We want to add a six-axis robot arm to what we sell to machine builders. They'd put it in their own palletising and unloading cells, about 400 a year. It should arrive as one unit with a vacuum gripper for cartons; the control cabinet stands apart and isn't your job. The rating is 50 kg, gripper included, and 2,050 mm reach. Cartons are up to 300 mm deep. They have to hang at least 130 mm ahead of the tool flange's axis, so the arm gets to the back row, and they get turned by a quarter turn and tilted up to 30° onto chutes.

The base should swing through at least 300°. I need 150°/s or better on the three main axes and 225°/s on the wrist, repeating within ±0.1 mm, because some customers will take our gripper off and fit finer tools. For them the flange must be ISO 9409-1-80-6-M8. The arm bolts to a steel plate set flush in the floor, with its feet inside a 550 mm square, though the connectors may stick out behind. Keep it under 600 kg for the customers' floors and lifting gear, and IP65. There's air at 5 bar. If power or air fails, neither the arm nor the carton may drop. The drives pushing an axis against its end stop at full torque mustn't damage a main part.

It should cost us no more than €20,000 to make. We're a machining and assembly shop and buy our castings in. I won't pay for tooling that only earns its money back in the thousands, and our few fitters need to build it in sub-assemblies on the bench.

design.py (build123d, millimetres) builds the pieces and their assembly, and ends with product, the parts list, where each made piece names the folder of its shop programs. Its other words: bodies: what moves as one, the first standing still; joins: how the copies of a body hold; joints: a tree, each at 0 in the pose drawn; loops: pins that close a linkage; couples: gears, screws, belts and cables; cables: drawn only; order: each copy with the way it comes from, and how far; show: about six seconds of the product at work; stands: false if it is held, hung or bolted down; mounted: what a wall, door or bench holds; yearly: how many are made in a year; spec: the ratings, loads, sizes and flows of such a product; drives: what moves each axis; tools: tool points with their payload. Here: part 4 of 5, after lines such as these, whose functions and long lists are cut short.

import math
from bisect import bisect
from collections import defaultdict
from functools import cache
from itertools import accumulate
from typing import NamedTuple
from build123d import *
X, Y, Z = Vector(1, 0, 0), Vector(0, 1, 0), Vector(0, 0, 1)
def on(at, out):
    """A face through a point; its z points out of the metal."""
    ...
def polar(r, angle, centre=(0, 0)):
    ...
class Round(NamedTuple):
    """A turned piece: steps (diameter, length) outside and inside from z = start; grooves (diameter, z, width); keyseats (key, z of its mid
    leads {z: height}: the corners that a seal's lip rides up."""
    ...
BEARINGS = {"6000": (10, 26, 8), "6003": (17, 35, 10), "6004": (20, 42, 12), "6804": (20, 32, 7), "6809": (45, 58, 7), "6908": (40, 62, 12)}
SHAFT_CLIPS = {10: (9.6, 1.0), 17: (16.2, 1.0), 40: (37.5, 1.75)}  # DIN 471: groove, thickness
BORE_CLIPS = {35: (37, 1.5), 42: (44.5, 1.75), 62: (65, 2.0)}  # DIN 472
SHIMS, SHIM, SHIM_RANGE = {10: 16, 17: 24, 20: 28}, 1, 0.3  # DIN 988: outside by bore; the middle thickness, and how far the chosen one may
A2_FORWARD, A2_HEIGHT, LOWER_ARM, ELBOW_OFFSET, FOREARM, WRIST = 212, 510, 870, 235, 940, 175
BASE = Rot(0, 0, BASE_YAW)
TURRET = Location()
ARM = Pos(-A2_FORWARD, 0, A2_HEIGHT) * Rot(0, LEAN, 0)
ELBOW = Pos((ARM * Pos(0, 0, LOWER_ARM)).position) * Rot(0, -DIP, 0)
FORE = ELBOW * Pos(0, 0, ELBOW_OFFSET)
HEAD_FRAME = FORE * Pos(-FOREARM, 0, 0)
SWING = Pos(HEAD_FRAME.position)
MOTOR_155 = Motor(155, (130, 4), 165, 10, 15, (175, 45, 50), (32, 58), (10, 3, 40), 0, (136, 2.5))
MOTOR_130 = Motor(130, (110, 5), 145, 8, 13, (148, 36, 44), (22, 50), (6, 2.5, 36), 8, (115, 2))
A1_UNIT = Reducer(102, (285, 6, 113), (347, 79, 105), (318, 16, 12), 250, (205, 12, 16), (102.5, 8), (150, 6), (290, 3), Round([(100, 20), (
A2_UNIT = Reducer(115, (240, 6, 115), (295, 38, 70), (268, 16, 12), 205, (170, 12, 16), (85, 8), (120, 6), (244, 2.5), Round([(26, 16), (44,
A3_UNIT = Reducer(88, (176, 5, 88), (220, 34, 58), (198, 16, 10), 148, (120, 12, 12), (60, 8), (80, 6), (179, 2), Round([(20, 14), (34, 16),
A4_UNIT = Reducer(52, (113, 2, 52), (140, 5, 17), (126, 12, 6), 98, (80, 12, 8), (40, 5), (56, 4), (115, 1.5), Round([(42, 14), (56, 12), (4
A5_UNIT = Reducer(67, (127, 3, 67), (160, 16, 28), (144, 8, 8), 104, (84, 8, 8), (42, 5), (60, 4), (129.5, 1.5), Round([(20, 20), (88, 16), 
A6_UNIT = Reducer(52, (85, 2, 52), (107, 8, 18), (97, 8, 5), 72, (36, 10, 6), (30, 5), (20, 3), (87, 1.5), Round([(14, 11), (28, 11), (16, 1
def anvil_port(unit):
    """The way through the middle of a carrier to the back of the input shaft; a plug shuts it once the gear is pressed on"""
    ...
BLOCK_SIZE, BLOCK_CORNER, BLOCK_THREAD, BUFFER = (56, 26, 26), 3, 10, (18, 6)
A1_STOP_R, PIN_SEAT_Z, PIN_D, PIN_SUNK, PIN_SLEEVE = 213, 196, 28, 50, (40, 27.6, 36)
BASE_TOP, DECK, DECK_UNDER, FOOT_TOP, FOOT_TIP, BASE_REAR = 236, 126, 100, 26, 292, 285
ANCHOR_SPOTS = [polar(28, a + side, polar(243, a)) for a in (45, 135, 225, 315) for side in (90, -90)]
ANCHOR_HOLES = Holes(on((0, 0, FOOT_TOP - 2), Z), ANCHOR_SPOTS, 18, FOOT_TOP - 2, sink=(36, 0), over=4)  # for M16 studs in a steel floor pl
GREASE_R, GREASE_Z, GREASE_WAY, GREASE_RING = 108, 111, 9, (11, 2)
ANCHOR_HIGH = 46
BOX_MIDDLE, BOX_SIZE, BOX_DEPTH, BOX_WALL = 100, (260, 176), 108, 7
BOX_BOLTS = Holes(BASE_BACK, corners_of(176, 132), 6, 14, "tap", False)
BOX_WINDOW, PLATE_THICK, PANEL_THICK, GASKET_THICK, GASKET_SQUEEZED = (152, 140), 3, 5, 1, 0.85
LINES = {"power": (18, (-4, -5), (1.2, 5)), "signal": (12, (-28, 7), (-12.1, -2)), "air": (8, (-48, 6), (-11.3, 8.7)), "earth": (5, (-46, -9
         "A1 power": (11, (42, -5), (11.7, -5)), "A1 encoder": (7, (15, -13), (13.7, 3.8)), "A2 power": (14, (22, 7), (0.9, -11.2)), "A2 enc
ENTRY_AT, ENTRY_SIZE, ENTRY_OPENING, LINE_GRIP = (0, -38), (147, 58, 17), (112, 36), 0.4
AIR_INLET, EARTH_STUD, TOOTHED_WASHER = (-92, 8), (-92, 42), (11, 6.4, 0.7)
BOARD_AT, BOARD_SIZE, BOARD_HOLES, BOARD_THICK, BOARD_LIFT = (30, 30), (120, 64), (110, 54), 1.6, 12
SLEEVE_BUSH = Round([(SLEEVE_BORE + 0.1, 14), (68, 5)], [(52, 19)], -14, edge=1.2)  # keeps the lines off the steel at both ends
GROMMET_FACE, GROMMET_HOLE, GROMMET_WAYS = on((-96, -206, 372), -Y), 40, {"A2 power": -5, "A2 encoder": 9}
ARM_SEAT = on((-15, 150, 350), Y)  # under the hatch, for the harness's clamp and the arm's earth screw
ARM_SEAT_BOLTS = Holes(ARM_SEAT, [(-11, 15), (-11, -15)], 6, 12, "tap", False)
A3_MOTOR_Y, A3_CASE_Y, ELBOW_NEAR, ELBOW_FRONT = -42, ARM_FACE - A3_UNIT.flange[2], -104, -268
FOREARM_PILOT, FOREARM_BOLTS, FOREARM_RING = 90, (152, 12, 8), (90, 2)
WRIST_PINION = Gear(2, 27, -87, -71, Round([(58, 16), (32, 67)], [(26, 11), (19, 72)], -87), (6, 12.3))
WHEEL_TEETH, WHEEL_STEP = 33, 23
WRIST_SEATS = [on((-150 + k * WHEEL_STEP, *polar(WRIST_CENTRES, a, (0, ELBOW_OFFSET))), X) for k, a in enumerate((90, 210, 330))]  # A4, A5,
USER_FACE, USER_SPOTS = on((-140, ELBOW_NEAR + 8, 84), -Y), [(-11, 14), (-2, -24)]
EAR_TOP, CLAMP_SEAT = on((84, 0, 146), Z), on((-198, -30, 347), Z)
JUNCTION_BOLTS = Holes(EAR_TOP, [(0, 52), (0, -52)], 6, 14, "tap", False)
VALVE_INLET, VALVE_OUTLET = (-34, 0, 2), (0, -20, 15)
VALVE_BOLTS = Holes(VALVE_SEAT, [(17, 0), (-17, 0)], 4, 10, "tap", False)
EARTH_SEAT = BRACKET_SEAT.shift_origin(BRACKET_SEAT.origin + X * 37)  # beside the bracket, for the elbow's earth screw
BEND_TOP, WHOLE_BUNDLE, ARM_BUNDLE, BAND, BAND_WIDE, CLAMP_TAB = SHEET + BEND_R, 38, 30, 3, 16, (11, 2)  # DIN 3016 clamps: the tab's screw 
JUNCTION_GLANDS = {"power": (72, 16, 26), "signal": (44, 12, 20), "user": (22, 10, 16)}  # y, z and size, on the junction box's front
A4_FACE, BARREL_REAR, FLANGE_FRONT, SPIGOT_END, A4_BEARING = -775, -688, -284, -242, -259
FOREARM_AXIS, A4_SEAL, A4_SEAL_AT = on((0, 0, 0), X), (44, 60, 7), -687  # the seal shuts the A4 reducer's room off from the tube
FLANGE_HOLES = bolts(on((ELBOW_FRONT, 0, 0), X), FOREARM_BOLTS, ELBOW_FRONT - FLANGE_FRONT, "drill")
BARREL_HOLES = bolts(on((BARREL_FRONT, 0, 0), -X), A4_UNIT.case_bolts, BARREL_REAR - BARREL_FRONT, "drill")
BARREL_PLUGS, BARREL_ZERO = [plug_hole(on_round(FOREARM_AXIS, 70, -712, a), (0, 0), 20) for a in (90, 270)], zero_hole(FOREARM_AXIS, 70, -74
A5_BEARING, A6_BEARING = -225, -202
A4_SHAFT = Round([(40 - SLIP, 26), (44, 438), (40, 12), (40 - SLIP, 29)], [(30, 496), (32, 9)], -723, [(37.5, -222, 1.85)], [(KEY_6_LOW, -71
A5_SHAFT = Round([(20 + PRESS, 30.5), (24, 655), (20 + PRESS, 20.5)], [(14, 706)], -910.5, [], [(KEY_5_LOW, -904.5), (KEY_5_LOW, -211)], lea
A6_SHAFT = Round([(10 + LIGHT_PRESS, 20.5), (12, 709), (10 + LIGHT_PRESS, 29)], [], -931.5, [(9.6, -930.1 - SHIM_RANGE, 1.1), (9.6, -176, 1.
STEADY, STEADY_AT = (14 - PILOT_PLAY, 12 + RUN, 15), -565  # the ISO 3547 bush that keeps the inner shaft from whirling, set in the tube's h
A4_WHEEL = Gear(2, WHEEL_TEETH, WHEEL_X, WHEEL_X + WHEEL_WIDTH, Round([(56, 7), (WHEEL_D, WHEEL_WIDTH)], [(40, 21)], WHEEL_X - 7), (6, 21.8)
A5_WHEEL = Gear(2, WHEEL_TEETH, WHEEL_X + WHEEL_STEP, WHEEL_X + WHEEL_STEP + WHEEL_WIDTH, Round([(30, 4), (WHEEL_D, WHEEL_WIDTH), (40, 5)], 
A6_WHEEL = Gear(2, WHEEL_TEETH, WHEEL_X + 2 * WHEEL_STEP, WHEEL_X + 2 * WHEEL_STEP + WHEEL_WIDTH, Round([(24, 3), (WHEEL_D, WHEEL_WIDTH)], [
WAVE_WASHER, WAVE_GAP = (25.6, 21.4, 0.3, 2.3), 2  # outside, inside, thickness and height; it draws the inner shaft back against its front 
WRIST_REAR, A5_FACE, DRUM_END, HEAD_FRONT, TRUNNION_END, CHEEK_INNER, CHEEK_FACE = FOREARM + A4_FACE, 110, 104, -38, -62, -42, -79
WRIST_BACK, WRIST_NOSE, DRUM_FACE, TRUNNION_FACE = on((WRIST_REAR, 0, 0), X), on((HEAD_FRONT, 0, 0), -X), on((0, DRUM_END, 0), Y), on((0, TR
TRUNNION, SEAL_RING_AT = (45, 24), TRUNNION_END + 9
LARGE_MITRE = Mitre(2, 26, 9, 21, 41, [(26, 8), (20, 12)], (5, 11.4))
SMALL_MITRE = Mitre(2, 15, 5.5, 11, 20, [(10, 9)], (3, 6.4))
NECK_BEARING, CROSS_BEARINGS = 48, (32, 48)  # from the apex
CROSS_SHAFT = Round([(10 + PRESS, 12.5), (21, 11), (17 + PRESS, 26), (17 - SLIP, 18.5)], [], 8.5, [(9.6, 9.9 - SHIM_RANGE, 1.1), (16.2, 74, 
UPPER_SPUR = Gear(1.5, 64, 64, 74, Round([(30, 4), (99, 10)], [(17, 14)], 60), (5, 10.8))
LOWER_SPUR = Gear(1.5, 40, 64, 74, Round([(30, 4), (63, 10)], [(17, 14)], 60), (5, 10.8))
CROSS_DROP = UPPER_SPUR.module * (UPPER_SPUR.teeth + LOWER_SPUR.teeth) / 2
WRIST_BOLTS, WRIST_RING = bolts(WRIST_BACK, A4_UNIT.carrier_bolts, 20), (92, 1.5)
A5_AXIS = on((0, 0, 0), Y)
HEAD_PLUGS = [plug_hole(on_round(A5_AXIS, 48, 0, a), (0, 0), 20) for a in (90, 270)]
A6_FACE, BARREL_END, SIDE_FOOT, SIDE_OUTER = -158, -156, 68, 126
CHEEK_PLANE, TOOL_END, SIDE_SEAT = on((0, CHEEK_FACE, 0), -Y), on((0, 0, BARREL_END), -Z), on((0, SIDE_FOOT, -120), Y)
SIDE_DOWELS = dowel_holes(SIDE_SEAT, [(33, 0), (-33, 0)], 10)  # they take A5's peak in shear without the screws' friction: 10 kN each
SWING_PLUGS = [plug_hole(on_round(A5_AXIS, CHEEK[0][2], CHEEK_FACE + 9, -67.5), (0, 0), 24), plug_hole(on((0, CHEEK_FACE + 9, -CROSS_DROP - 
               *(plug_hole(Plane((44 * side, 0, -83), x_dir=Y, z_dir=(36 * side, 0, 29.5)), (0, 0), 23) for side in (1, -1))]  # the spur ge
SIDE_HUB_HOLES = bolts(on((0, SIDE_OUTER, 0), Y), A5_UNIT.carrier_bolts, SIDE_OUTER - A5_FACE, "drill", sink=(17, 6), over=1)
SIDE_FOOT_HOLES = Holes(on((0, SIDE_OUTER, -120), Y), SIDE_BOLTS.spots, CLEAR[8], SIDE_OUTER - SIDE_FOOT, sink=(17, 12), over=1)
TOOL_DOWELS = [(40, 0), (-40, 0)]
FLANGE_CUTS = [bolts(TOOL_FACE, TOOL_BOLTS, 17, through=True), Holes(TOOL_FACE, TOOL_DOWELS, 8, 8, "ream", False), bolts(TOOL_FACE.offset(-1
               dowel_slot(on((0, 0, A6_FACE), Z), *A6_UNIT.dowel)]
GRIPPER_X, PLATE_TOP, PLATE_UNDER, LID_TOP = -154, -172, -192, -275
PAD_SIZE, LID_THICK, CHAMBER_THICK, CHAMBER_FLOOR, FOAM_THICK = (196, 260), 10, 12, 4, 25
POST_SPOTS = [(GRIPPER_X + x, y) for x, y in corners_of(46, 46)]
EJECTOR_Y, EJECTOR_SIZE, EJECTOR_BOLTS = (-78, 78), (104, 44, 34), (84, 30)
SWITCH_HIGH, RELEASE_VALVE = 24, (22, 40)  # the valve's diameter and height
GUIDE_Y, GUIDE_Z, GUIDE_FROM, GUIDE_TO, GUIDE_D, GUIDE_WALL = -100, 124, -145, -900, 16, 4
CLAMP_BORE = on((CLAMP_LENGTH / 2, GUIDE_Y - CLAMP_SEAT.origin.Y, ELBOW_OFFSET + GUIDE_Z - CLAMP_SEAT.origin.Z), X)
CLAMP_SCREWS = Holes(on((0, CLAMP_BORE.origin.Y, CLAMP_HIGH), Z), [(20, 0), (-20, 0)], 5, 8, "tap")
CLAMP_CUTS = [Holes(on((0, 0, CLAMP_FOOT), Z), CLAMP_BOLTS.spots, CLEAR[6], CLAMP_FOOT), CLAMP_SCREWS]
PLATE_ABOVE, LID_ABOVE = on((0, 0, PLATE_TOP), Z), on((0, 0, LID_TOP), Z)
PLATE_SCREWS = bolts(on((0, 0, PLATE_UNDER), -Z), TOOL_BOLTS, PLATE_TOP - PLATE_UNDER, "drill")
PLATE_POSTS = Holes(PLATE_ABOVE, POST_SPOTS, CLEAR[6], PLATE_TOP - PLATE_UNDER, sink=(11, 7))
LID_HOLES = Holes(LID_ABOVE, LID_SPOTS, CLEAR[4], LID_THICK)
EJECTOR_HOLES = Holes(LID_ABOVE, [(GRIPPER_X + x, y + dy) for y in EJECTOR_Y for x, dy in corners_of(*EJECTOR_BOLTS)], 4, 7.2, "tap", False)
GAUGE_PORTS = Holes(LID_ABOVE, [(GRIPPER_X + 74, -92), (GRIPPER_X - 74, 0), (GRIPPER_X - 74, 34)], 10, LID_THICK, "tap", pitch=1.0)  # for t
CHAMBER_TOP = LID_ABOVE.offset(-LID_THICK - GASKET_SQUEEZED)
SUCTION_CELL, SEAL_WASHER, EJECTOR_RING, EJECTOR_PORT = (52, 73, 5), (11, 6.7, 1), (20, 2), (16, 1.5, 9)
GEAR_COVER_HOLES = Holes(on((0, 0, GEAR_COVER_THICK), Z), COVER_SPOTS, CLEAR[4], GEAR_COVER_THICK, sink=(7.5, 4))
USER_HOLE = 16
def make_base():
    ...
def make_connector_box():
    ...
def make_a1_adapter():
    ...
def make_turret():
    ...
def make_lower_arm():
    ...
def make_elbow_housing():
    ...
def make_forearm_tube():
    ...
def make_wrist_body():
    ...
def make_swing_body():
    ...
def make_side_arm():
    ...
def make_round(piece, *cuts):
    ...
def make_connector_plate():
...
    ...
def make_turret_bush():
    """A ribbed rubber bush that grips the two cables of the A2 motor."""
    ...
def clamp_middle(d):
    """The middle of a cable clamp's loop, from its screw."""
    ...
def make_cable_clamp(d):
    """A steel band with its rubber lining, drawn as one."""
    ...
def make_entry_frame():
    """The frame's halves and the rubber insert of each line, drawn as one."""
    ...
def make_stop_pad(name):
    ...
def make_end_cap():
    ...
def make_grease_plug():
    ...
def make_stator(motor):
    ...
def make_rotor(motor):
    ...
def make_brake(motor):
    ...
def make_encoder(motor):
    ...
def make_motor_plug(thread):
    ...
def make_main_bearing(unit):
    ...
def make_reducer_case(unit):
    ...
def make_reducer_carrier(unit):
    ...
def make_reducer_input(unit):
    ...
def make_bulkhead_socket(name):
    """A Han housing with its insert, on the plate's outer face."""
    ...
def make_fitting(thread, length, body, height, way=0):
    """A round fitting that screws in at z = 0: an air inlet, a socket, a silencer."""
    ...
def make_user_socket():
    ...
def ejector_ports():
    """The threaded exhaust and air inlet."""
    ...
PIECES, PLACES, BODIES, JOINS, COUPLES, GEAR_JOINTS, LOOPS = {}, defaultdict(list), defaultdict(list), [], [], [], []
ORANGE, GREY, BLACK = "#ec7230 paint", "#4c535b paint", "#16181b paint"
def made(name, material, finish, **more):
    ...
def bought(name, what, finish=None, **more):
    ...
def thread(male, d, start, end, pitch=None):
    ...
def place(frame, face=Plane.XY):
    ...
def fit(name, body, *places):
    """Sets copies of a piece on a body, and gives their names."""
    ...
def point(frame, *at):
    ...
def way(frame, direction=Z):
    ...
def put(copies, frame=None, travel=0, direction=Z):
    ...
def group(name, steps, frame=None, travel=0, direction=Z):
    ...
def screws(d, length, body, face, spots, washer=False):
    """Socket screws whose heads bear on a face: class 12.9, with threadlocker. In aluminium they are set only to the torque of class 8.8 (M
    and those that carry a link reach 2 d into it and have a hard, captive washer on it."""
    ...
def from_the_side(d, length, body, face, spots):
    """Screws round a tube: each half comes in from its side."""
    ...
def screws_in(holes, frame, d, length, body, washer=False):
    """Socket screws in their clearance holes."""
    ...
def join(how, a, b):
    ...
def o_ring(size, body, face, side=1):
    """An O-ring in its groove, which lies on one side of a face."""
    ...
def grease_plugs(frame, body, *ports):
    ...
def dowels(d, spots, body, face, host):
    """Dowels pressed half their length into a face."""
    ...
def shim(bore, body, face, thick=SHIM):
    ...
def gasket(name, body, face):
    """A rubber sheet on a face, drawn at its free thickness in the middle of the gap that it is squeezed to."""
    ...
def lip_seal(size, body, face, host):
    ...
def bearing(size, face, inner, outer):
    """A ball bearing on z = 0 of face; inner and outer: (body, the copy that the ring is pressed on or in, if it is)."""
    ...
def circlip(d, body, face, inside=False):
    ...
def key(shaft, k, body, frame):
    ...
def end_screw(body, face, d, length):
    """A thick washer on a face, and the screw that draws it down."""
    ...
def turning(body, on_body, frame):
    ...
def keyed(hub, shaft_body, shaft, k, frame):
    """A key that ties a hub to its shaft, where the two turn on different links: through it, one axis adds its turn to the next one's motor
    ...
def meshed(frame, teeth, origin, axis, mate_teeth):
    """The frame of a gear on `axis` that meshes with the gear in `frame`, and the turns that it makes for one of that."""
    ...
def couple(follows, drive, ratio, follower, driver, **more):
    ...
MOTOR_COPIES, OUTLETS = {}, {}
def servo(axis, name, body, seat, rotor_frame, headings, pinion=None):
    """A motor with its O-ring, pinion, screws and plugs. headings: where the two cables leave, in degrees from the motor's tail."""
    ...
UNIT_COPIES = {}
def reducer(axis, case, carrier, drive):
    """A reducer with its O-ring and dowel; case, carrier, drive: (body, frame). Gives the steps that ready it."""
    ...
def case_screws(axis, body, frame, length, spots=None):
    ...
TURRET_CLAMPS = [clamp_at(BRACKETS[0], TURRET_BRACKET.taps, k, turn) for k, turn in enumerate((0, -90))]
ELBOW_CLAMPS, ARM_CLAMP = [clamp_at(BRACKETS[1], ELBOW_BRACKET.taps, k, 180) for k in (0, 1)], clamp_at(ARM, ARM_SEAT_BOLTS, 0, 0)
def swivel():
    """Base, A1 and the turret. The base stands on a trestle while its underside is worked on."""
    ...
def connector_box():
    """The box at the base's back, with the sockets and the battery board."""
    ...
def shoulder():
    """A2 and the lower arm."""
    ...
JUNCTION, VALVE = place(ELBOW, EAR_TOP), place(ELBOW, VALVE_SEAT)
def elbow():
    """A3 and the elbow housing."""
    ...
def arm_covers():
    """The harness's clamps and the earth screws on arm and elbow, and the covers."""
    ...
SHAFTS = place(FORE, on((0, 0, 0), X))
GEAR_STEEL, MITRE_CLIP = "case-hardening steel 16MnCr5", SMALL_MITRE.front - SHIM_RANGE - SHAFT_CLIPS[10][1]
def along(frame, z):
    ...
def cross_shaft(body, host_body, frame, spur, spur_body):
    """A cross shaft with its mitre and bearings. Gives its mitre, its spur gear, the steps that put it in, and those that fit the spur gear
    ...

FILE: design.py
def forearm():
    """The wrist with its two inner shafts, built on a bench, and the forearm tube over them; the outer shaft follows from behind with its bearing. The shafts pass the seals' lips under a fitting cone.
    The inner ones' rear bearings and wheels go on warm, against an anvil in the wrist's open nose; its cap comes last."""
    centre, apex = HEAD_FRAME.position, along(SHAFTS, -FOREARM)
    body = fit(made("Wrist body", "aluminium A356", ORANGE), "wrist", HEAD_FRAME)
    swing = fit(made("Swing body", "aluminium A356", ORANGE), "swing", SWING)
    tube = fit(made("Forearm tube", "aluminium A356", ORANGE), "elbow", FORE)
    shafts = [fit(made(f"{axis} shaft", "alloy steel 42CrMo4", "steel"), f"{axis} shaft", SHAFTS) for axis in ("A4", "A5", "A6")]
    wheels = [fit(made(f"{axis} wheel", GEAR_STEEL, "steel"), f"{axis} shaft", SHAFTS) for axis in ("A4", "A5", "A6")]
    turning("A4 shaft", "elbow", along(SHAFTS, A4_BEARING))
    for axis, shaft, wheel, mitre in (("A5", A5_SHAFT, A5_WHEEL, LARGE_MITRE), ("A6", A6_SHAFT, A6_WHEEL, SMALL_MITRE)):
        turning(f"{axis} shaft", "elbow", along(SHAFTS, wheel.blank.start))
        turning(f"{axis} mitre", "wrist", along(apex, mitre.back))
        keyed(f"{axis} mitre", f"{axis} shaft", shaft, 0, SHAFTS)

    # A5: the middle tube, a pair of mitres and the reducer in the drum
    large = fit(made("Large mitre", GEAR_STEEL, "steel"), "A5 mitre", apex)
    driven_at, ratio = meshed(apex, LARGE_MITRE.teeth, centre, Y, LARGE_MITRE.teeth)
    driven = fit("Large mitre", "A5 input", driven_at)
    a5_case, a5_input = place(HEAD_FRAME, on((0, A5_FACE, 0), -Y)), along(driven_at, A5_FACE) * Rot(180, 0, 0)
    turning("A5 input", "wrist", a5_input)
    a5_unit = reducer("A5", ("wrist", a5_case), ("swing", place(SWING, on((0, A5_FACE, 0), -Y))), ("A5 input", a5_input))
    a5_unit += [put(shim(20, "A5 input", along(driven_at, LARGE_MITRE.back)), driven_at, 20, -Z), key(A5_UNIT.input, 0, "A5 input", a5_input),
                put(join("press", driven, UNIT_COPIES["A5"][2]), driven_at, 20, -Z), *end_screw("A5 input", place(driven_at, on((0, 0, LARGE_MITRE.front + 8), -Z)), 6, 12),
                *grease_plugs(a5_case, "swing", anvil_port(A5_UNIT))]
    couple("A5 mitre", "A5 input", -ratio, large, driven)
    steady = fit(bought("Steady bush", "PTFE-lined plain bush 12x14x15, ISO 3547", "bronze", material="sintered bronze", grams=5), "A5 shaft", along(SHAFTS, STEADY_AT))
    middle = [put(shafts[1]), put(join("glue", steady, shafts[1]), SHAFTS, 380),
              put(bearing("6004", along(apex, NECK_BEARING), ("A5 shaft", shafts[1]), ("wrist", body)), apex, 35, -Z), put(fit(made("Mitre spacer", "steel C45", "steel"), "A5 shaft", apex), apex, 25, -Z),
              put(shim(20, "A5 shaft", along(apex, LARGE_MITRE.back)), apex, 20, -Z), key(A5_SHAFT, 0, "A5 shaft", SHAFTS)]
    nose = [*group("middle shaft", middle, apex, 800, -Z), put(circlip(42, "wrist", along(apex, NECK_BEARING - BORE_CLIPS[42][1]), True), apex, 100, -Z), put(large, apex, 100, -Z)]

    # A6: the inner shaft, mitres, the spur pair under the cover, mitres again and the reducer in the swing body
    small = fit(made("Small mitre", GEAR_STEEL, "steel"), "A6 mitre", apex)
    inner = [put(shafts[2]), put(bearing("6000", along(apex, LARGE_MITRE.front), ("A6 shaft", shafts[2]), ("A5 mitre", None)), apex, 30, -Z),
             put(shim(10, "A6 shaft", along(apex, SMALL_MITRE.back)), apex, 20, -Z), key(A6_SHAFT, 0, "A6 shaft", SHAFTS), put(small, apex, 20, -Z), put(circlip(10, "A6 shaft", along(apex, MITRE_CLIP)), apex, 10, -Z)]
    low = centre - Z * CROSS_DROP
    upper_at, first = meshed(apex, SMALL_MITRE.teeth, centre, -Y, SMALL_MITRE.teeth)
    lower_at, second = meshed(upper_at, UPPER_SPUR.teeth, low, -Y, LOWER_SPUR.teeth)
    last_at, third = meshed(lower_at, SMALL_MITRE.teeth, low, -Z, SMALL_MITRE.teeth)
    upper_mitre, upper_spur, upper_in, upper_gear = cross_shaft("upper cross shaft", "wrist", upper_at, "Upper spur", "upper spur")
    turning("upper spur", "swing", along(upper_at, UPPER_SPUR.start))
    keyed("upper spur", "upper cross shaft", CROSS_SHAFT, 1, upper_at)
    lower_mitre, lower_spur, lower_in, lower_gear = cross_shaft("lower cross shaft", "swing", lower_at, "Lower spur", "lower cross shaft")
    last = fit("Small mitre", "A6 input", last_at)
    a6_case, a6_input = along(SWING, A6_FACE), along(last_at, -A6_FACE - CROSS_DROP) * Rot(180, 0, 0)
    turning("A6 input", "swing", a6_input)
    a6_unit = reducer("A6", ("swing", a6_case), ("flange", a6_case), ("A6 input", a6_input))
    a6_unit += [put(shim(10, "A6 input", along(last_at, SMALL_MITRE.back)), SWING, 20), key(A6_UNIT.input, 0, "A6 input", a6_input),
                put(join("press", last, UNIT_COPIES["A6"][2]), SWING, 20), put(circlip(10, "A6 input", along(last_at, MITRE_CLIP)), SWING, 10), *grease_plugs(a6_case, "flange", anvil_port(A6_UNIT))]
    couple("lower cross shaft", "A6 input", -third, lower_mitre, last)
    couple("upper spur", "lower cross shaft", 1 / second, upper_spur, lower_spur)
    couple("A6 mitre", "upper cross shaft", first, small, upper_mitre)

    cheek, side = place(SWING, CHEEK_PLANE), place(SWING, SIDE_SEAT)
    swung = [put(swing), *group("A6 reducer", a6_unit, SWING, 80, -Z), case_screws("A6", "swing", a6_case, 20), *lower_in, *lower_gear,
             put(lip_seal((48, 58, 7), "swing", place(SWING, on((0, TRUNNION_END + 17, 0), -Y)), swing), cheek, 45),
             dowels(SIDE_DOWELS.d, SIDE_DOWELS.spots, "swing", side, swing), *grease_plugs(SWING, "swing", *SWING_PLUGS)]
    a4_case = along(SHAFTS, A4_FACE)
    cap = fit(bought("End cap", "rubber-coated sealing cap 58x7", ORANGE, material="rubber NBR", grams=25), "wrist", place(HEAD_FRAME, WRIST_NOSE.offset(-7)))
    track = fit(made("Seal ring", "bearing steel 100Cr6", "steel"), "wrist", place(HEAD_FRAME, A5_AXIS.offset(SEAL_RING_AT)))
    wrist = [put(body), put(lip_seal((24, 40, 7), "wrist", along(apex, WRIST_REAR - 12), body), apex, 20), put(join("press", track, body), cheek, 30), *grease_plugs(HEAD_FRAME, "wrist", *HEAD_PLUGS),
             *nose, *group("inner shaft", inner, apex, 830, -Z), *upper_in, *group("A5 reducer", a5_unit, HEAD_FRAME, 100, Y), case_screws("A5", "wrist", a5_case, 30), *group("swing body", swung, cheek, 160),
             put(bearing("6809", place(SWING, on((0, SEAL_RING_AT, 0), -Y)), ("wrist", body), ("swing", None)), cheek, 35), *upper_gear,
             gasket("Gear gasket", "swing", cheek),
             put(fit(made("Gear cover", "aluminium 6061-T6", ORANGE), "swing", along(cheek, GASKET_SQUEEZED)), cheek, 10), screws_in(GEAR_COVER_HOLES, along(cheek, GASKET_SQUEEZED), 4, 12, "swing"),
             put(fit(made("Side arm", "aluminium A356", ORANGE), "swing", SWING), SWING, 60, Y), screws_in(SIDE_HUB_HOLES, SWING, 8, 25, "swing", True), screws_in(SIDE_FOOT_HOLES, SWING, 8, 65, "swing", True),
             put(fit(made("Tool flange", "steel C45", "#8f7a2e zinc steel"), "flange", SWING), SWING, 15, -Z), screws_in(FLANGE_CUTS[2], SWING, 6, 16, "flange"),
             put(o_ring(WRIST_RING, "wrist", a4_case), SHAFTS, 620), *group("A4 reducer", reducer("A4", ("elbow", a4_case), ("wrist", a4_case), ("A4 shaft", a4_case)), SHAFTS, 620),
             screws(8, 70, "wrist", along(a4_case, A4_UNIT.length), WRIST_BOLTS.spots)]
    outer = [put(shafts[0]), put(bearing("6908", along(SHAFTS, A4_BEARING), ("A4 shaft", shafts[0]), ("elbow", None)), SHAFTS, 45), key(A4_SHAFT, 0, "A4 shaft", SHAFTS)]
    clip_x = A4_BEARING + BEARINGS["6908"][2]
    wave = bought("Wave washer", "wave spring washer {}x{}x{} for a bearing, 3.2 high when free".format(*WAVE_WASHER), "blackened steel", material="spring steel", flexible=True)
    steps = [put(tube), put(lip_seal(A4_SEAL, "elbow", along(SHAFTS, A4_SEAL_AT) * Rot(180, 0, 0), tube), SHAFTS, 90, -Z), *grease_plugs(FORE, "elbow", *BARREL_PLUGS),
             put(o_ring(FOREARM_RING, "elbow", along(SHAFTS, ELBOW_FRONT)), SHAFTS, 35), *group("wrist", wrist, SHAFTS, 620, -Z), *from_the_side(6, 80, "elbow", along(SHAFTS, BARREL_REAR), BARREL_HOLES.spots),
             *group("outer shaft", outer, SHAFTS, 560), put(circlip(62, "elbow", along(SHAFTS, clip_x), True), SHAFTS, 85),
             put(fit(made("Wheel spacer", "steel C45", "steel"), "A4 shaft", SHAFTS), SHAFTS, 85), key(A4_SHAFT, 1, "A4 shaft", SHAFTS), put(wheels[0], SHAFTS, 85),
             put(circlip(40, "A4 shaft", along(SHAFTS, A4_WHEEL.end)), SHAFTS, 60),
             put(bearing("6804", along(SHAFTS, A5_BEARING), ("A5 shaft", shafts[1]), ("A4 shaft", None)), SHAFTS, 60), put(shim(20, "A5 shaft", along(SHAFTS, A5_WHEEL.blank.start - SHIM)), SHAFTS, 55),
             key(A5_SHAFT, 1, "A5 shaft", SHAFTS), put(join("press", wheels[1], shafts[1]), SHAFTS, 55), put(fit(wave, "A5 shaft", along(SHAFTS, A6_BEARING - (WAVE_GAP + WAVE_WASHER[3]) / 2)), SHAFTS, 40),
             put(bearing("6000", along(SHAFTS, A6_BEARING), ("A6 shaft", shafts[2]), ("A5 shaft", None)), SHAFTS, 40), put(shim(10, "A6 shaft", along(SHAFTS, A6_WHEEL.blank.start - SHIM)), SHAFTS, 30),
             key(A6_SHAFT, 1, "A6 shaft", SHAFTS), put(join("press", wheels[2], shafts[2]), SHAFTS, 30), put(circlip(10, "A6 shaft", along(SHAFTS, A6_WHEEL.end)), SHAFTS, 10),
             {"put": join("press", cap, body), "path": [way(HEAD_FRAME, X * -8), way(HEAD_FRAME, Z * 130)]}]
    steps = [*group("forearm", steps, SHAFTS, 110, -Z), *from_the_side(8, 35, "elbow", place(FORE, on((FLANGE_FRONT, 0, 0), -X)), FLANGE_HOLES.spots)]
    for axis, face, wheel, turn, headings in zip(("A4", "A5", "A6"), WRIST_SEATS, wheels, (180, 180, 90), ((-25, -45), (20, 0), (-45, -70))):
        seat = place(ELBOW, face)
        rotor, ratio = meshed(SHAFTS, WHEEL_TEETH, seat.position, way(seat), WRIST_PINION.teeth)
        steps += servo(axis, "Motor 80", "elbow", seat * Rot(0, 0, turn), rotor, headings, (made("Wrist pinion", GEAR_STEEL, "steel"), WRIST_PINION.start + WRIST_PINION.blank.inside[0][1], 55))
        couple(f"{axis} rotor", f"{axis} shaft", ratio, MOTOR_COPIES[axis][2], wheel)
    return steps


GUIDE = SHAFTS * Pos(GUIDE_Y, GUIDE_Z, 0)


def dressing():
    """Junction box, valve and the hose's guide."""
    seat = place(ELBOW, CLAMP_SEAT)
    box = bought("Junction box", "plug-in junction box for four servo axes and user signals, 400 V 30 A, IP67", "black plastic", material="PA6-GF30", grams=900)
    valve = bought("Solenoid valve", "3/2 solenoid valve, normally open, 24 V 2 W, 8 mm push-in, with pressure switch", "black plastic", material="aluminium", grams=120)
    tube = fit(made("Guide tube", "alloy steel 42CrMo4", "#55575a zinc steel"), "elbow", GUIDE)
    ends = [along(GUIDE, GUIDE_FROM), along(GUIDE, GUIDE_TO) * Rot(180, 0, 0)]
    couplings = join("crimp", fit(bought("Hose coupling", "crimp-on hose coupling for 16 mm tube, 10 bar", "nickel", material="brass", grams=35), "elbow", *ends), tube)
    grubs = fit(bought("Set screw M5x6", "ISO4026 M5x6"), "elbow", *(seat * Pos(x, CLAMP_BORE.origin.Y, CLAMP_BORE.origin.Z + GUIDE_D / 2 + 6) for x, _ in CLAMP_SCREWS.spots))
    return [put(fit(box, "elbow", JUNCTION), JUNCTION, 100), screws(6, 16, "elbow", along(JUNCTION, 6), JUNCTION_BOLTS.spots),
            put(fit(valve, "elbow", VALVE), VALVE, 90), screws(4, 35, "elbow", along(VALVE, 30), VALVE_BOLTS.spots),
            put(fit(made("Guide clamp", "aluminium 6061-T6", "#a9b8c8 anodised aluminium"), "elbow", seat), seat, 20), screws_in(CLAMP_CUTS[0], seat, 6, 18, "elbow"),
            put(tube, GUIDE, 100, -Z), put(grubs, seat, 15), *(put([copy], end, 25) for copy, end in zip(couplings, ends))]


def gripper():
    """The vacuum gripper on its offset plate."""
    lid, under = place(SWING, LID_ABOVE), place(SWING, on((0, 0, LID_TOP - LID_THICK), -Z))
    foam_z = CHAMBER_TOP.origin.Z - CHAMBER_THICK - FOAM_THICK
    chamber = fit(made("Vacuum chamber", "aluminium 6061-T6", "anodised aluminium"), "flange", SWING)
    plate = fit(made("Tool plate", "aluminium 6061-T6", "anodised aluminium"), "flange", SWING)
    (mouth, inlet), (port, pitch, deep) = ejector_ports(), EJECTOR_PORT
    in_port, in_lid = [thread(True, port, (0, 0, 0), (0, 0, 1 - deep), pitch)], [thread(True, GAUGE_PORTS.d, (0, 0, 0), (0, 0, -7), GAUGE_PORTS.pitch)]
    ejector = bought("Ejector", "multi-stage vacuum ejector with non-return valve, 5 bar, 70 kPa, 360 l/min", "#2f7d58 plastic", material="PA6-GF30", grams=190,
                     threads=[thread(False, port, face.origin, face.origin - face.z_dir * deep, pitch) for face in (mouth, inlet)])
    silencer = bought("Silencer", "exhaust silencer M16x1.5", "black plastic", material="HDPE", grams=15, threads=in_port)
    fittings = [bought("Hose fitting", "push-in fitting M16x1.5 with sealing ring, 16 mm, 10 bar", "black plastic", material="brass", grams=25, threads=in_port),
                bought("Blanking plug", "DIN 908 screw plug M16x1.5 with captive sealing ring", "blackened steel", material="steel", threads=in_port)]
    gauges = [bought("Vacuum gauge", "vacuum gauge 28 mm, M10x1 with sealing ring", "black plastic", material="brass", grams=30, threads=in_lid),
              bought("Vacuum switch", "electronic vacuum switch 24 V, closes at 35 kPa, M10x1 with sealing ring", "black plastic", material="brass", grams=25, threads=in_lid),
              bought("Release valve", "2/2 solenoid vent valve for vacuum, normally closed, 24 V 4 W, 4 mm orifice, with inlet filter, M10x1 with sealing ring", "black plastic", material="brass", grams=70, threads=in_lid)]
    ejectors = [lid * Pos(GRIPPER_X, y) for y in EJECTOR_Y]
    steps = [put(fit(made("Vacuum lid", "aluminium 6061-T6", "anodised aluminium"), "flange", SWING)),
             put(fit(made("Post", "aluminium 6061-T6", "anodised aluminium"), "flange", *(lid * Pos(spot) for spot in POST_SPOTS)), lid, 10),
             put(fit(bought("Sealing washer", "bonded seal M6, 6.7x11x1", "zinc steel", material="steel"), "flange", *(under * Pos(spot) for spot in POST_SPOTS)), under, 10),
             screws(6, 20, "flange", along(under, SEAL_WASHER[2]), POST_SPOTS),
             put(fit(made("Vacuum gasket", "rubber NBR", "black rubber"), "flange", along(SWING, CHAMBER_TOP.origin.Z + (GASKET_SQUEEZED - GASKET_THICK) / 2)), under, 15),
             put(chamber, under, 15), screws_in(LID_HOLES, SWING, 4, 18, "flange"),
             put(join("glue", fit(made("Foam pad", "foam", "black foam"), "flange", along(SWING, foam_z)), chamber), under, 10),
             *(put(o_ring(EJECTOR_RING, "flange", at), lid, 10) for at in ejectors), put(fit(ejector, "flange", *ejectors), lid, 10), screws(4, 35, "flange", along(lid, EJECTOR_SIZE[2] - 5), EJECTOR_HOLES.spots),
             put(fit(silencer, "flange", *(place(at, mouth) for at in ejectors)), lid, 15, -X), *(put(fit(name, "flange", place(at, inlet)), lid, 15) for name, at in zip(fittings, ejectors)),
             *(put(fit(name, "flange", lid * Pos(spot)), lid, 15) for name, spot in zip(gauges, GAUGE_PORTS.spots)),
             put(plate, lid, 10), screws_in(PLATE_POSTS, SWING, 6, 25, "flange"),
             put(join("press", fit(bought("Dowel 8x16", "ISO2338 8x16"), "flange", SWING * Pos(*TOOL_DOWELS[0], -WRIST - 10)), plate), lid, 20)]
    return [*group("gripper", steps, SWING, 20, -Z), screws_in(PLATE_SCREWS, SWING, 8, 30, "flange")]


def anchors():
    """The studs of the user's steel floor plate, as far as they stand out of it, with their washers and nuts."""
    seats = [place(BASE, ANCHOR_HOLES.face) * Pos(spot) for spot in ANCHOR_SPOTS]
    stud = bought("Anchor stud", "stud M16 DIN 938, 8.8", "zinc steel", material="steel", threads=[thread(True, 16, (0, 0, 0), (0, 0, -ANCHOR_HIGH))])
    steps = [put(fit(stud, "base", *(along(seat, ANCHOR_HIGH - ANCHOR_HOLES.depth) for seat in seats)), BASE, 60, -Z)]
    for seat, spot in zip(seats, ANCHOR_SPOTS):
        for name, what, z in (("Anchor washer", "ISO7089 M16", 0), ("Anchor nut", "ISO4032 M16", 3)):
            steps.append({"put": fit(bought(name, what), "base", along(seat, z)), "path": [[0, 0, 28], way(BASE, Vector(spot))]})
    return steps


ORDER = [*swivel(), *connector_box(), *shoulder(), *elbow(), *forearm(), *arm_covers(), *dressing(), *gripper(), *anchors()]


# ================================================================ cables
FRAMES = {"base": BASE, "turret": TURRET, "lower arm": ARM, "elbow": ELBOW, "flange": SWING}


def corners(body, *spots):
    return [(body, Vector(point(FRAMES[body], *spot))) for spot in spots]


def into(axis, use, straight):
    """The last straight of a cable, into a motor's plug."""
    body, at, direction = OUTLETS[axis, use]
    return [(body, Vector(at) - Vector(direction) * straight), (body, Vector(at))]


def cable(d, finish, run, widest=4.5):
    """A cable along straights from corner to corner; its bends are as wide as there is room for, up to `widest` diameters."""
    spots = [at for _, at in run]
    legs = [b - a for a, b in zip(spots, spots[1:])]
    halves = [0, *(math.tan(math.radians(a.get_angle(b)) / 2) for a, b in zip(legs, legs[1:])), 0]
    room = [leg.length / max(a + b, 1e-6) for leg, a, b in zip(legs, halves, halves[1:])]
    through = [(run[0][0], spots[0], legs[0])]
    for k in range(1, len(legs)):
        u, v, r = legs[k - 1].normalized(), legs[k].normalized(), min(widest * d, *room[k - 1:k + 1])
        start, inward, turn = spots[k] - u * r * halves[k], v - u * u.dot(v), 2 * math.atan(halves[k])
        steps = math.ceil(turn / 0.6) if turn > 0.05 else 0
        for a in (turn * i / max(steps, 1) for i in range(steps + 1)):
            side = inward.normalized() if steps else inward * 0
            through.append((run[k][0], start + (u * math.sin(a) + side * (1 - math.cos(a))) * r, u * math.cos(a) + side * math.sin(a)))
    through.append((run[-1][0], spots[-1], legs[-1]))
    kept = [through[0]] + [a for a, b in zip(through[1:], through[2:]) if min((a[1] - b[1]).length, (a[1] - spots[0]).length) > 0.5] + through[-1:]
    return {"d": d, "finish": finish, "through": [[body, [round(c, 2) for c in at], [round(c, 4) for c in heading.normalized()]] for body, at, heading in kept]}


BOX_X = BASE_REAR + GASKET_SQUEEZED
PANEL_X = BOX_X + BOX_DEPTH + GASKET_SQUEEZED
INSERT_X, JUNCTION_X, JUNCTION_Y = PANEL_X + PANEL_THICK - 18, 60, -42
ENTRIES = {name: (y + ENTRY_AT[0], z + ENTRY_AT[1] + BOX_MIDDLE) for name, (_, (y, z), _) in LINES.items()}
LANES = {name: lane for name, (*_, lane) in LINES.items()}
# The bundle's middle, from clamp to clamp. Each axis twists its own free length, within the 180 degrees a metre of robot cable:
# A1 +-165 degrees over 0.92 m, down the sleeve and round the slack loop in the base; A2 +-98 over 0.73 m; A3 +-143 over 0.95 m.
BUNDLE_Y, BUNDLE_BEND, LOOP_Z = 338, 64, 30
CLAMPED, LEAVING, CROSSING, IN_ARM = ((frame.inverse() * at * Pos(clamp_middle(d))).position for frame, at, d in ((TURRET, TURRET_CLAMPS[0], WHOLE_BUNDLE), (TURRET, TURRET_CLAMPS[1], ARM_BUNDLE),
                                                                                                                  (ELBOW, ELBOW_CLAMPS[0], ARM_BUNDLE), (ARM, ARM_CLAMP, ARM_BUNDLE)))
SLACK_LOOP = corners("turret", CLAMPED) + corners("base", (0, 0, LOOP_Z), (-130, 0, LOOP_Z), (-130, -125, LOOP_Z), (64, -125, LOOP_Z), (166, 0, 62), (BASE_REAR, 0, 62))
BUNDLE = (corners("turret", (LEAVING.X, 2.5, CLAMPED.Z), (LEAVING.X, 2.5, LEAVING.Z), (LEAVING.X, BUNDLE_Y, LEAVING.Z), (-A2_FORWARD, BUNDLE_Y, A2_HEIGHT)) +
          corners("lower arm", (0, IN_ARM.Y, 0), (0, IN_ARM.Y, LOWER_ARM)) + corners("elbow", (0, BUNDLE_Y, 0), (CROSSING.X, BUNDLE_Y, CROSSING.Z), (CROSSING.X, 0, CROSSING.Z)))


def in_lane(middle, name):
    """The corners of a line that keeps its place in the bundle round every bend."""
    run = [(middle[0][0], Vector(*LANES[name], CLAMPED.Z))]
    beside = run[0][1] - middle[0][1]
    for (_, before), (body, at), (_, after) in zip(middle, middle[1:], middle[2:]):
        coming = (at - before).normalized()
        mitre = (coming + (after - at).normalized()).normalized()
        run.append((body, at + beside - coming * (beside.dot(mitre) / coming.dot(mitre))))
        beside -= mitre * 2 * beside.dot(mitre)
    return run + [(middle[-1][0], middle[-1][1] + beside)]


def line(name, finish, onward):
    """From the entry frame round the slack loop, up the sleeve, and on."""
    return cable(LINES[name][0], finish, corners("base", (BOX_X, *ENTRIES[name]), (BOX_X - 40, *ENTRIES[name])) + in_lane(SLACK_LOOP, name)[-2:0:-1] + onward, BUNDLE_BEND / LINES[name][0])


def to_the_elbow(name, finish, y, *end):
    """A line that leaves the bundle at y, past the elbow's clamps."""
    *run, (body, last) = in_lane(BUNDLE, name)[1:]
    return line(name, finish, run + [(body, last + Y * y)] + corners("elbow", *end))


def gland(name, out=14, aside=0):
    y, z, _ = JUNCTION_GLANDS[name]
    return JUNCTION_X - out, y + aside, EAR_TOP.origin.Z + z


def hairpin(name, y, out):
    """A line's bare cores in the box, drawn as one thin lead; their loop lets the plate come off 150 without a pull on the contacts"""
    (start, low), top, z, x = ENTRIES[name], BOX_MIDDLE + 94 - out, BOX_MIDDLE + ENTRY_AT[1], BOX_X + out
    return cable(6, SHEATH, corners("base", (BOX_X, start, low), (x, start, low), (x, (start + y) / 2, top), (x + 38, (start + y) / 2, top), (x + 38, y, z), (INSERT_X, y, z)))


def on_elbow(frame, *at):
    return (ELBOW.inverse() * frame * Pos(*at)).position


def gripper_lead(port, height, aside):
    """From a fitting on the vacuum lid to the junction box."""
    loop = [(-246, -68 + aside, -158 + aside), *((x, y + 11 + aside, z) for x, y, z in HOSE_LOOP[::-1])]
    tube = [*(on_elbow(GUIDE, 14 + aside, 0, z) for z in (GUIDE_TO - 68, -290)), *(on_elbow(GUIDE, 18 + aside, 1, z) for z in (-245, GUIDE_FROM + 80))]
    arch = [(x, y + aside, z) for x, y, z in ((14, -82, 344), (150, -54, 240), (166, -28, 190), (135, -28, 182))]
    return cable(4, CLEAR_HOSE, corners("flange", *((*port, LID_TOP + height + up) for up in (0, 40)), *loop) + corners("elbow", *tube, *arch), 70)


def branch(d, finish, spots, axis, use, straight):
    return cable(d, finish, corners("elbow", *spots) + into(axis, use, straight), 8)


SHEATH, GREY_SHEATH, CLEAR_HOSE, BLUE_HOSE, EARTH_GREEN = "black rubber", "#77746c rubber", "#cfcfc8 plastic", "#2b62b5 plastic", "#9bb52a plastic"
BUSH_X, INLET = GROMMET_FACE.origin.X, on_elbow(VALVE, *VALVE_INLET)
POWER_Z, ENCODER_Z = (GROMMET_FACE.origin.Z + up for up in GROMMET_WAYS.values())
AIR_AT, EARTH_AT, UPPER_SCREW, LOWER_SCREW = ((y, BOX_MIDDLE + z) for y, z in (AIR_INLET, EARTH_STUD, *BOX_BOLTS.spots[2:]))
ARM_EARTH = ARM_SEAT.from_local_coords((*ARM_SEAT_BOLTS.spots[1], 3))
EJECTOR_TOP = LID_TOP + EJECTOR_SIZE[2] + 10
HOSE_LOOP = [(-238, -96, 52), (-324, -88, -44), (-298, -80, -134)]
# The controller stands in its own cabinet: servo drivers, brake relays, contactors and the stop circuit end at the two sockets of the base.
# Rails: 400 V three-phase from six drivers; 24 V 6 A for the brakes; 24 V 2 A for valves, switches and user sockets; 5 V 1.2 A for the encoders; 3.6 V from the battery board; air at 5 bar.
#   A1  driver 1, 8.5 A rated, 26 A peak, on three 40 A contacts: 4 x 2.5 + 2 x 0.75 mm2 to the motor and its brake (24 V 0.9 A); encoder 1 on a 6-core cable
#   A2  driver 2, 15.5 A rated, 40 A peak, on three 40 A contacts: 4 x 4 + 2 x 0.75 mm2 (brake 1.1 A); encoder 2 on a 6-core cable
#   A3  driver 3, 8.5 A rated, 26 A peak, on three 40 A contacts: 4 x 2.5 + 2 x 0.75 mm2 (brake 0.9 A), in the power harness to the junction box and on by a branch
#   A4, A5, A6  drivers 4 to 6, 3 A rated, 9 A peak, on nine 16 A contacts: 4 x 0.75 + 2 x 0.5 mm2 each (brakes 0.4 A), likewise
#   The twelve brake cores have the 10 A module. Every motor has its PE core, and those of A1 and A2 earth the turret; a 6 mm2 lead runs from base to lower arm to elbow.
#   Encoders 3 to 6, the windings' thermistors, the valve (output 1), its pressure switch (input 1), the vacuum switch (input 2, which must close before a lift), the release valve (output 2) and the user sockets run in the signal harness.
# Peaks last under a second, and the cabinet's breakers guard each rail. The controller works out the load's moment, and slows an axis where torque times speed would pass its motor's power.
# The stop buttons of cabinet and pendant make a stop of category 1: the drivers brake at peak torque; then both contactors open, and the brakes lose their 24 V and close by their springs.
# Without mains the drivers short the windings through resistors, which brake together with the springs.
CABLES = [
    line("A1 power", SHEATH, corners("turret", (*LANES["A1 power"], 358), (31, -7, 407)) + into("A1", "power", 52)),
    line("A1 encoder", SHEATH, corners("turret", (*LANES["A1 encoder"], 436), (24, 62, 440)) + into("A1", "encoder", 30)[1:]),
    line("A2 power", GREY_SHEATH, corners("turret", (*LANES["A2 power"], 420), (BUSH_X, -125, POWER_Z), (BUSH_X, -284, POWER_Z)) + into("A2", "power", 74)),
    line("A2 encoder", SHEATH, corners("turret", (*LANES["A2 encoder"], 412), (BUSH_X, -75, ENCODER_Z), (BUSH_X, -280, ENCODER_Z)) + into("A2", "encoder", 70)),
    to_the_elbow("power", SHEATH, 82, (-122, 82, 125), (-40, 72, 152), gland("power", 44), gland("power")),
    to_the_elbow("signal", SHEATH, 70, (-165, 70, 108), (-100, 62, 104), (-30, 60, 134), gland("signal", 50), gland("signal")),
    to_the_elbow("air", BLUE_HOSE, 62, (-150, 62, 128), (-85, 76, 112), *((x, 74, z) for x, z in (polar(130, a) for a in (100, 76, 50, 20))), INLET),
    line("earth", EARTH_GREEN, in_lane(BUNDLE, "earth")[1:5] + corners("lower arm", (-4.5, 157, 353), ARM_EARTH + Vector(5, 0, -3))),
    cable(5, EARTH_GREEN, corners("lower arm", ARM_EARTH + Vector(4, 0, 4), (-4.5, 157, 400)) + in_lane(BUNDLE, "earth")[5:-1] +
          corners("elbow", (-212, 126, 134.5), EARTH_SEAT.origin + Vector(0, 4, -41), EARTH_SEAT.origin + Vector(0, 4, -5)), BUNDLE_BEND / 5),
    *(hairpin(*lead) for lead in (("A1 power", 90, 32), ("A2 power", 62, 32), ("power", 26, 32), ("A1 encoder", -50, 22), ("A2 encoder", -62, 32), ("signal", -76, 32))),
    cable(8, BLUE_HOSE, corners("base", (INSERT_X + 2, *AIR_AT), (340, *AIR_AT), (334, 16, 136), (334, 16, 84), (332, *ENTRIES["air"]), (BOX_X, *ENTRIES["air"]))),
    cable(5, SHEATH, corners("base", (INSERT_X - 2, -18, 130), (364, -18, 130), (364, -92, 72), (INSERT_X, -92, 72))),  # battery board to the encoders' contacts
    # earth: from the socket's PE contact to the stud, by a loop on to a screw in the base, and from its neighbour to the lower arm
    cable(5, EARTH_GREEN, corners("base", (INSERT_X + 2, *EARTH_AT), (366, *EARTH_AT), (368, -30, 152), (364, 2, 128), (364, 0, 72), (INSERT_X, 0, 72))),
    cable(5, EARTH_GREEN, corners("base", (PANEL_X - 9, EARTH_AT[0] - 5, EARTH_AT[1]), (370, -114, 138), (360, -114, 50), (322, -114, 50), (322, *UPPER_SCREW), (BOX_X + 14, *UPPER_SCREW))),

    cable(5, EARTH_GREEN, corners("base", (BOX_X + 14, *LOWER_SCREW), (BOX_X + 32, *LOWER_SCREW), (BOX_X + 32, *ENTRIES["earth"]), (BOX_X, *ENTRIES["earth"]))),
    branch(14, GREY_SHEATH, [(74, JUNCTION_Y, 172), (74, -128, 172)], "A3", "power", 70),
    branch(6, SHEATH, [(96, JUNCTION_Y, 166), (96, -120, 166)], "A3", "encoder", 90),
    branch(8, SHEATH, [(JUNCTION_X, -32, 216), (32, -32, 220)], "A4", "power", 70),
    branch(6, SHEATH, [(JUNCTION_X, -20, 224), (36, -20, 226)], "A4", "encoder", 34),
    branch(8, SHEATH, [(84, JUNCTION_Y, 212), (84, -106, 212)], "A5", "power", 46),
    branch(6, SHEATH, [(68, JUNCTION_Y, 198), (68, -97, 200)], "A5", "encoder", 12),
    branch(8, SHEATH, [(JUNCTION_X, -4, 196), (16, -2, 196)], "A6", "power", 50),
    branch(6, SHEATH, [(JUNCTION_X, 8, 180), (36, 8, 180)], "A6", "encoder", 26),
    cable(5, SHEATH, corners("elbow", (126, -36, EAR_TOP.origin.Z), on_elbow(VALVE, 14, -30, 15), on_elbow(VALVE, 14, -11, 15))),
    *(cable(4, SHEATH, corners("elbow", gland("user", aside=side), gland("user", 34, side), (6, 58 + side, 124), (-62, 58 + side, 104), (-112, 64 + side, 70), (-138, 76 + side, 86 + side), (-162, 76 + side, 86 + side), (-162, 10, 86 + side),
                               *(on_elbow(place(ELBOW, USER_FACE), *spot, z) for z in (-50, -14)))) for spot, side in zip(USER_SPOTS, (2.1, -2.1))),
    # the leads of vacuum switch and release valve, tied behind the hoses and their guide tube
    gripper_lead(GAUGE_PORTS.spots[1], SWITCH_HIGH, 0),
    gripper_lead(GAUGE_PORTS.spots[2], RELEASE_VALVE[1], 5),
    # air: valve, guide tube, the loop to the near ejector, and on to the far one. The valve is open without current, and the ejectors' non-return valves shut when the air fails.
    # To set a load down, the controller shuts the air and opens the release valve, which vents the chamber.
    # The loop follows about a quarter turn of A4 and A6; with this gripper on, the controller keeps them to that, and keeps the flange out of the guide tube's way
    cable(8, CLEAR_HOSE, corners("elbow", on_elbow(VALVE, *VALVE_OUTLET), on_elbow(VALVE, 0, -66, 15), (150, -62, 240), (14, -92, 344), *(on_elbow(GUIDE, 0, 0, GUIDE_FROM + out) for out in (80, 18))), 40),
    cable(16, SHEATH, corners("elbow", *(on_elbow(GUIDE, 0, 0, GUIDE_TO - out) for out in (18, 68))) +
          corners("flange", *HOSE_LOOP, (GRIPPER_X, EJECTOR_Y[0], EJECTOR_TOP + 37), (GRIPPER_X, EJECTOR_Y[0], EJECTOR_TOP)), 12),
    cable(8, SHEATH, corners("flange", *((GRIPPER_X + x, y, EJECTOR_TOP + z) for x, y, z in ((28, EJECTOR_Y[0], 0), (28, EJECTOR_Y[0], 30), (66, 0, 24), (28, EJECTOR_Y[1], 30), (28, EJECTOR_Y[1], 0))))),
]


def copies(name, piece):
    return [at * piece for at in PLACES[name]]


if __name__ == "__main__":
    assembly = Compound(children=[
        *copies("Base", make_base()),  # Base
        *copies("Turret", make_turret()),  # Turret
        *copies("A1 adapter", make_a1_adapter()),  # A1 adapter
        *copies("Centre wheel", make_centre_wheel()),  # Centre wheel
        *copies("Base cover", make_base_cover()),  # Base cover
        *copies("Stop dog", make_stop_dog()),  # Stop dog
        *copies("Stop pin", make_stop_pin()),  # Stop pin
        *copies("Shoulder stop", make_shoulder_stop()),  # Shoulder stop
        *copies("Elbow stop", make_elbow_stop()),  # Elbow stop
        *copies("Turret bracket", make_turret_bracket()),  # Turret bracket
        *copies("Elbow bracket", make_elbow_bracket()),  # Elbow bracket
        *copies("Buffer block", make_buffer_block()),  # Buffer block
        *copies("Cable sleeve", make_cable_sleeve()),  # Cable sleeve
        *copies("A1 pinion", make_a1_pinion()),  # A1 pinion
        *copies("Connector plate", make_connector_plate()),  # Connector plate
        *copies("Battery board", make_battery_board()),  # Battery board
        *copies("Entry gasket", make_entry_gasket()),  # Entry gasket
        *copies("Connector box", make_connector_box()),  # Connector box
        *copies("Plate gasket", make_plate_gasket()),  # Plate gasket
        *copies("Lower arm", make_lower_arm()),  # Lower arm
        *copies("Elbow housing", make_elbow_housing()),  # Elbow housing
        *copies("Elbow cover", make_elbow_cover()),  # Elbow cover
        *copies("Wrist body", make_wrist_body()),  # Wrist body
        *copies("Swing body", make_swing_body()),  # Swing body
        *copies("Forearm tube", make_forearm_tube()),  # Forearm tube
        *copies("A4 shaft", make_a4_shaft()),  # A4 shaft
        *copies("A5 shaft", make_a5_shaft()),  # A5 shaft
        *copies("A6 shaft", make_a6_shaft()),  # A6 shaft
        *copies("A4 wheel", make_a4_wheel()),  # A4 wheel
        *copies("A5 wheel", make_a5_wheel()),  # A5 wheel
        *copies("A6 wheel", make_a6_wheel()),  # A6 wheel
        *copies("Large mitre", make_large_mitre()),  # Large mitre
        *copies("Small mitre", make_small_mitre()),  # Small mitre
        *copies("Cross shaft", make_cross_shaft()),  # Cross shaft
        *copies("Upper spur", make_upper_spur()),  # Upper spur
        *copies("Bearing spacer", make_bearing_spacer()),  # Bearing spacer
        *copies("Mitre spacer", make_mitre_spacer()),  # Mitre spacer
        *copies("Wheel spacer", make_wheel_spacer()),  # Wheel spacer
        *copies("Seal ring", make_seal_ring()),  # Seal ring
        *copies("Lower spur", make_lower_spur()),  # Lower spur
        *copies("Gear gasket", make_gear_gasket()),  # Gear gasket
        *copies("Gear cover", make_gear_cover()),  # Gear cover
        *copies("Side arm", make_side_arm()),  # Side arm
        *copies("Tool flange", make_tool_flange()),  # Tool flange
        *copies("Wrist pinion", make_wrist_pinion()),  # Wrist pinion
        *copies("Shoulder cover", make_shoulder_cover()),  # Shoulder cover
        *copies("Upper hub cover", make_upper_hub_cover()),  # Upper hub cover
        *copies("Arm cover", make_arm_cover()),  # Arm cover
        *copies("Guide tube", make_guide_tube()),  # Guide tube
        *copies("Guide clamp", make_guide_clamp()),  # Guide clamp
        *copies("Vacuum chamber", make_vacuum_chamber()),  # Vacuum chamber
        *copies("Tool plate", make_tool_plate()),  # Tool plate
        *copies("Vacuum lid", make_vacuum_lid()),  # Vacuum lid
        *copies("Post", make_post()),  # Post
        *copies("Vacuum gasket", make_vacuum_gasket()),  # Vacuum gasket
        *copies("Foam pad", make_foam_pad()),  # Foam pad
        *copies("A1 reducer case", make_reducer_case(A1_UNIT)),  # A1 reducer case
        *copies("A1 reducer carrier", make_reducer_carrier(A1_UNIT)),  # A1 reducer carrier
        *copies("A1 reducer input", make_reducer_input(A1_UNIT)),  # A1 reducer input
        *copies("A1 main bearing", make_main_bearing(A1_UNIT)),  # A1 main bearing
        *copies("O-ring 290x3", make_o_ring(290, 3)),  # O-ring 290x3
        *copies("Lip seal 70x85x8", make_lip_seal(70, 85, 8)),  # Lip seal 70x85x8
        *copies("Grease plug", make_grease_plug()),  # Grease plug
        *copies("Sleeve bush", make_round(SLEEVE_BUSH)),  # Sleeve bush
        *copies("End washer M6", make_ring(25, 6.4, 3)),  # End washer M6
        *copies("Buffer", make_round(Round([BUFFER], [], -BUFFER[1]))),  # Buffer
        *copies("Pin buffer", make_ring(*PIN_SLEEVE)),  # Pin buffer
        *copies("Shoulder stop pad", make_stop_pad("Shoulder stop")),  # Shoulder stop pad
        *copies("Elbow stop pad", make_stop_pad("Elbow stop")),  # Elbow stop pad
        *copies("Cable clamp 38", make_cable_clamp(WHOLE_BUNDLE)),  # Cable clamp 38
        *copies("Cable clamp 30", make_cable_clamp(ARM_BUNDLE)),  # Cable clamp 30
        *copies("Entry frame", make_entry_frame()),  # Entry frame
        *copies("O-ring 11x2", make_o_ring(*GREASE_RING)),  # O-ring 11x2
        *copies("O-ring 70x1.5", make_o_ring(70, 1.5)),  # O-ring 70x1.5
        *copies("Motor 130 stator", make_stator(MOTOR_130)),  # Motor 130 stator
        *copies("Motor 130 rotor", make_rotor(MOTOR_130)),  # Motor 130 rotor
        *copies("Motor 130 brake", make_brake(MOTOR_130)),  # Motor 130 brake
        *copies("Motor 130 encoder", make_encoder(MOTOR_130)),  # Motor 130 encoder
        *copies("O-ring 115x2", make_o_ring(115, 2)),  # O-ring 115x2
        *copies("End washer M8", make_ring(33, 8.4, 3)),  # End washer M8
        *copies("Motor plug M20", make_motor_plug(20)),  # Motor plug M20
        *copies("Motor plug M17", make_motor_plug(17)),  # Motor plug M17
        *copies("Motor plug M12", make_motor_plug(12)),  # Motor plug M12
        *copies("Turret bush", make_turret_bush()),  # Turret bush
        *copies("Standoff", make_ring(4.2, 3, BOARD_LIFT)),  # Standoff
        *copies("Power socket", make_bulkhead_socket("Power socket")),  # Power socket
        *copies("Signal socket", make_bulkhead_socket("Signal socket")),  # Signal socket
        *copies("Air inlet", make_fitting(14, 16, 18, 18, 6)),  # Air inlet
        *copies("Inlet nut", make_nut(14, 19, 5)),  # Inlet nut
        *copies("Toothed washer", make_ring(*TOOTHED_WASHER)),  # Toothed washer
        *copies("Earth nut", make_nut(6, 10, 5.2)),  # Earth nut
        *copies("A2 reducer case", make_reducer_case(A2_UNIT)),  # A2 reducer case
        *copies("A2 reducer carrier", make_reducer_carrier(A2_UNIT)),  # A2 reducer carrier
        *copies("A2 reducer input", make_reducer_input(A2_UNIT)),  # A2 reducer input
        *copies("A2 main bearing", make_main_bearing(A2_UNIT)),  # A2 main bearing
        *copies("O-ring 244x2.5", make_o_ring(244, 2.5)),  # O-ring 244x2.5
        *copies("Motor 155 stator", make_stator(MOTOR_155)),  # Motor 155 stator
        *copies("Motor 155 rotor", make_rotor(MOTOR_155)),  # Motor 155 rotor
        *copies("Motor 155 brake", make_brake(MOTOR_155)),  # Motor 155 brake
        *copies("Motor 155 encoder", make_encoder(MOTOR_155)),  # Motor 155 encoder
        *copies("O-ring 136x2.5", make_o_ring(136, 2.5)),  # O-ring 136x2.5
        *copies("User socket", make_user_socket()),  # User socket
        *copies("A3 reducer case", make_reducer_case(A3_UNIT)),  # A3 reducer case
        *copies("A3 reducer carrier", make_reducer_carrier(A3_UNIT)),  # A3 reducer carrier
        *copies("A3 reducer input", make_reducer_input(A3_UNIT)),  # A3 reducer input
        *copies("A3 main bearing", make_main_bearing(A3_UNIT)),  # A3 main bearing
        *copies("O-ring 179x2", make_o_ring(179, 2)),  # O-ring 179x2
        *copies("Elbow bush", make_bush(USER_HOLE, 9, PLATE_THICK)),  # Elbow bush
        *copies("A5 reducer case", make_reducer_case(A5_UNIT)),  # A5 reducer case
        *copies("A5 reducer carrier", make_reducer_carrier(A5_UNIT)),  # A5 reducer carrier
        *copies("A5 reducer input", make_reducer_input(A5_UNIT)),  # A5 reducer input
        *copies("A5 main bearing", make_main_bearing(A5_UNIT)),  # A5 main bearing
        *copies("O-ring 129.5x1.5", make_o_ring(129.5, 1.5)),  # O-ring 129.5x1.5
        *copies("Steady bush", make_ring(*STEADY)),  # Steady bush
        *copies("Bearing 6004 inner", make_bearing_ring("6004", False)),  # Bearing 6004 inner
        *copies("Bearing 6004 outer", make_bearing_ring("6004", True)),  # Bearing 6004 outer
        *copies("Key 5x3x10", make_key((5, 3, 10))),  # Key 5x3x10
        *copies("Bearing 6000 inner", make_bearing_ring("6000", False)),  # Bearing 6000 inner
        *copies("Bearing 6000 outer", make_bearing_ring("6000", True)),  # Bearing 6000 outer
        *copies("Key 3x3x7", make_key((3, 3, 7))),  # Key 3x3x7
        *copies("Shaft circlip 10", make_circlip(*SHAFT_CLIPS[10], 1)),  # Shaft circlip 10
        *copies("Bearing 6003 inner", make_bearing_ring("6003", False)),  # Bearing 6003 inner
        *copies("Bearing 6003 outer", make_bearing_ring("6003", True)),  # Bearing 6003 outer
        *copies("Key 5x5x12", make_key((5, 5, 12))),  # Key 5x5x12
        *copies("Bore circlip 35", make_circlip(*BORE_CLIPS[35], -1)),  # Bore circlip 35
        *copies("Shaft circlip 17", make_circlip(*SHAFT_CLIPS[17], 1)),  # Shaft circlip 17
        *copies("A6 reducer case", make_reducer_case(A6_UNIT)),  # A6 reducer case
        *copies("A6 reducer carrier", make_reducer_carrier(A6_UNIT)),  # A6 reducer carrier
        *copies("A6 reducer input", make_reducer_input(A6_UNIT)),  # A6 reducer input
        *copies("A6 main bearing", make_main_bearing(A6_UNIT)),  # A6 main bearing
        *copies("O-ring 87x1.5", make_o_ring(87, 1.5)),  # O-ring 87x1.5
        *copies("Lip seal 48x58x7", make_lip_seal(48, 58, 7)),  # Lip seal 48x58x7
        *copies("Dowel 8x20", make_pin(8, 20)),  # Dowel 8x20
        *copies("Dowel 5x12", make_pin(5, 12)),  # Dowel 5x12
        *copies("Dowel 10x24", make_pin(10, 24)),  # Dowel 10x24
        *copies("Shim 10x16x1", make_shim(10)),  # Shim 10x16x1
        *copies("Shim 17x24x2", make_shim(17, 2)),  # Shim 17x24x2
        *copies("Shim 20x28x1", make_shim(20)),  # Shim 20x28x1
        *copies("Wave washer", make_wave_washer()),  # Wave washer
        *copies("Bore circlip 42", make_circlip(*BORE_CLIPS[42], -1)),  # Bore circlip 42
        *copies("Lip seal 44x60x7", make_lip_seal(*A4_SEAL)),  # Lip seal 44x60x7
        *copies("End cap", make_end_cap()),  # End cap
        *copies("Lip seal 24x40x7", make_lip_seal(24, 40, 7)),  # Lip seal 24x40x7
        *copies("Bearing 6809 inner", make_bearing_ring("6809", False)),  # Bearing 6809 inner
        *copies("Bearing 6809 outer", make_bearing_ring("6809", True)),  # Bearing 6809 outer
        *copies("O-ring 92x1.5", make_o_ring(92, 1.5)),  # O-ring 92x1.5
        *copies("A4 reducer case", make_reducer_case(A4_UNIT)),  # A4 reducer case
        *copies("A4 reducer carrier", make_reducer_carrier(A4_UNIT)),  # A4 reducer carrier
        *copies("A4 reducer input", make_reducer_input(A4_UNIT)),  # A4 reducer input
        *copies("A4 main bearing", make_main_bearing(A4_UNIT)),  # A4 main bearing
        *copies("O-ring 115x1.5", make_o_ring(115, 1.5)),  # O-ring 115x1.5
        *copies("Key 6x4x18", make_key((6, 4, 18))),  # Key 6x4x18
        *copies("O-ring 90x2", make_o_ring(90, 2)),  # O-ring 90x2
        *copies("Bearing 6908 inner", make_bearing_ring("6908", False)),  # Bearing 6908 inner
        *copies("Bearing 6908 outer", make_bearing_ring("6908", True)),  # Bearing 6908 outer
        *copies("Bore circlip 62", make_circlip(*BORE_CLIPS[62], -1)),  # Bore circlip 62
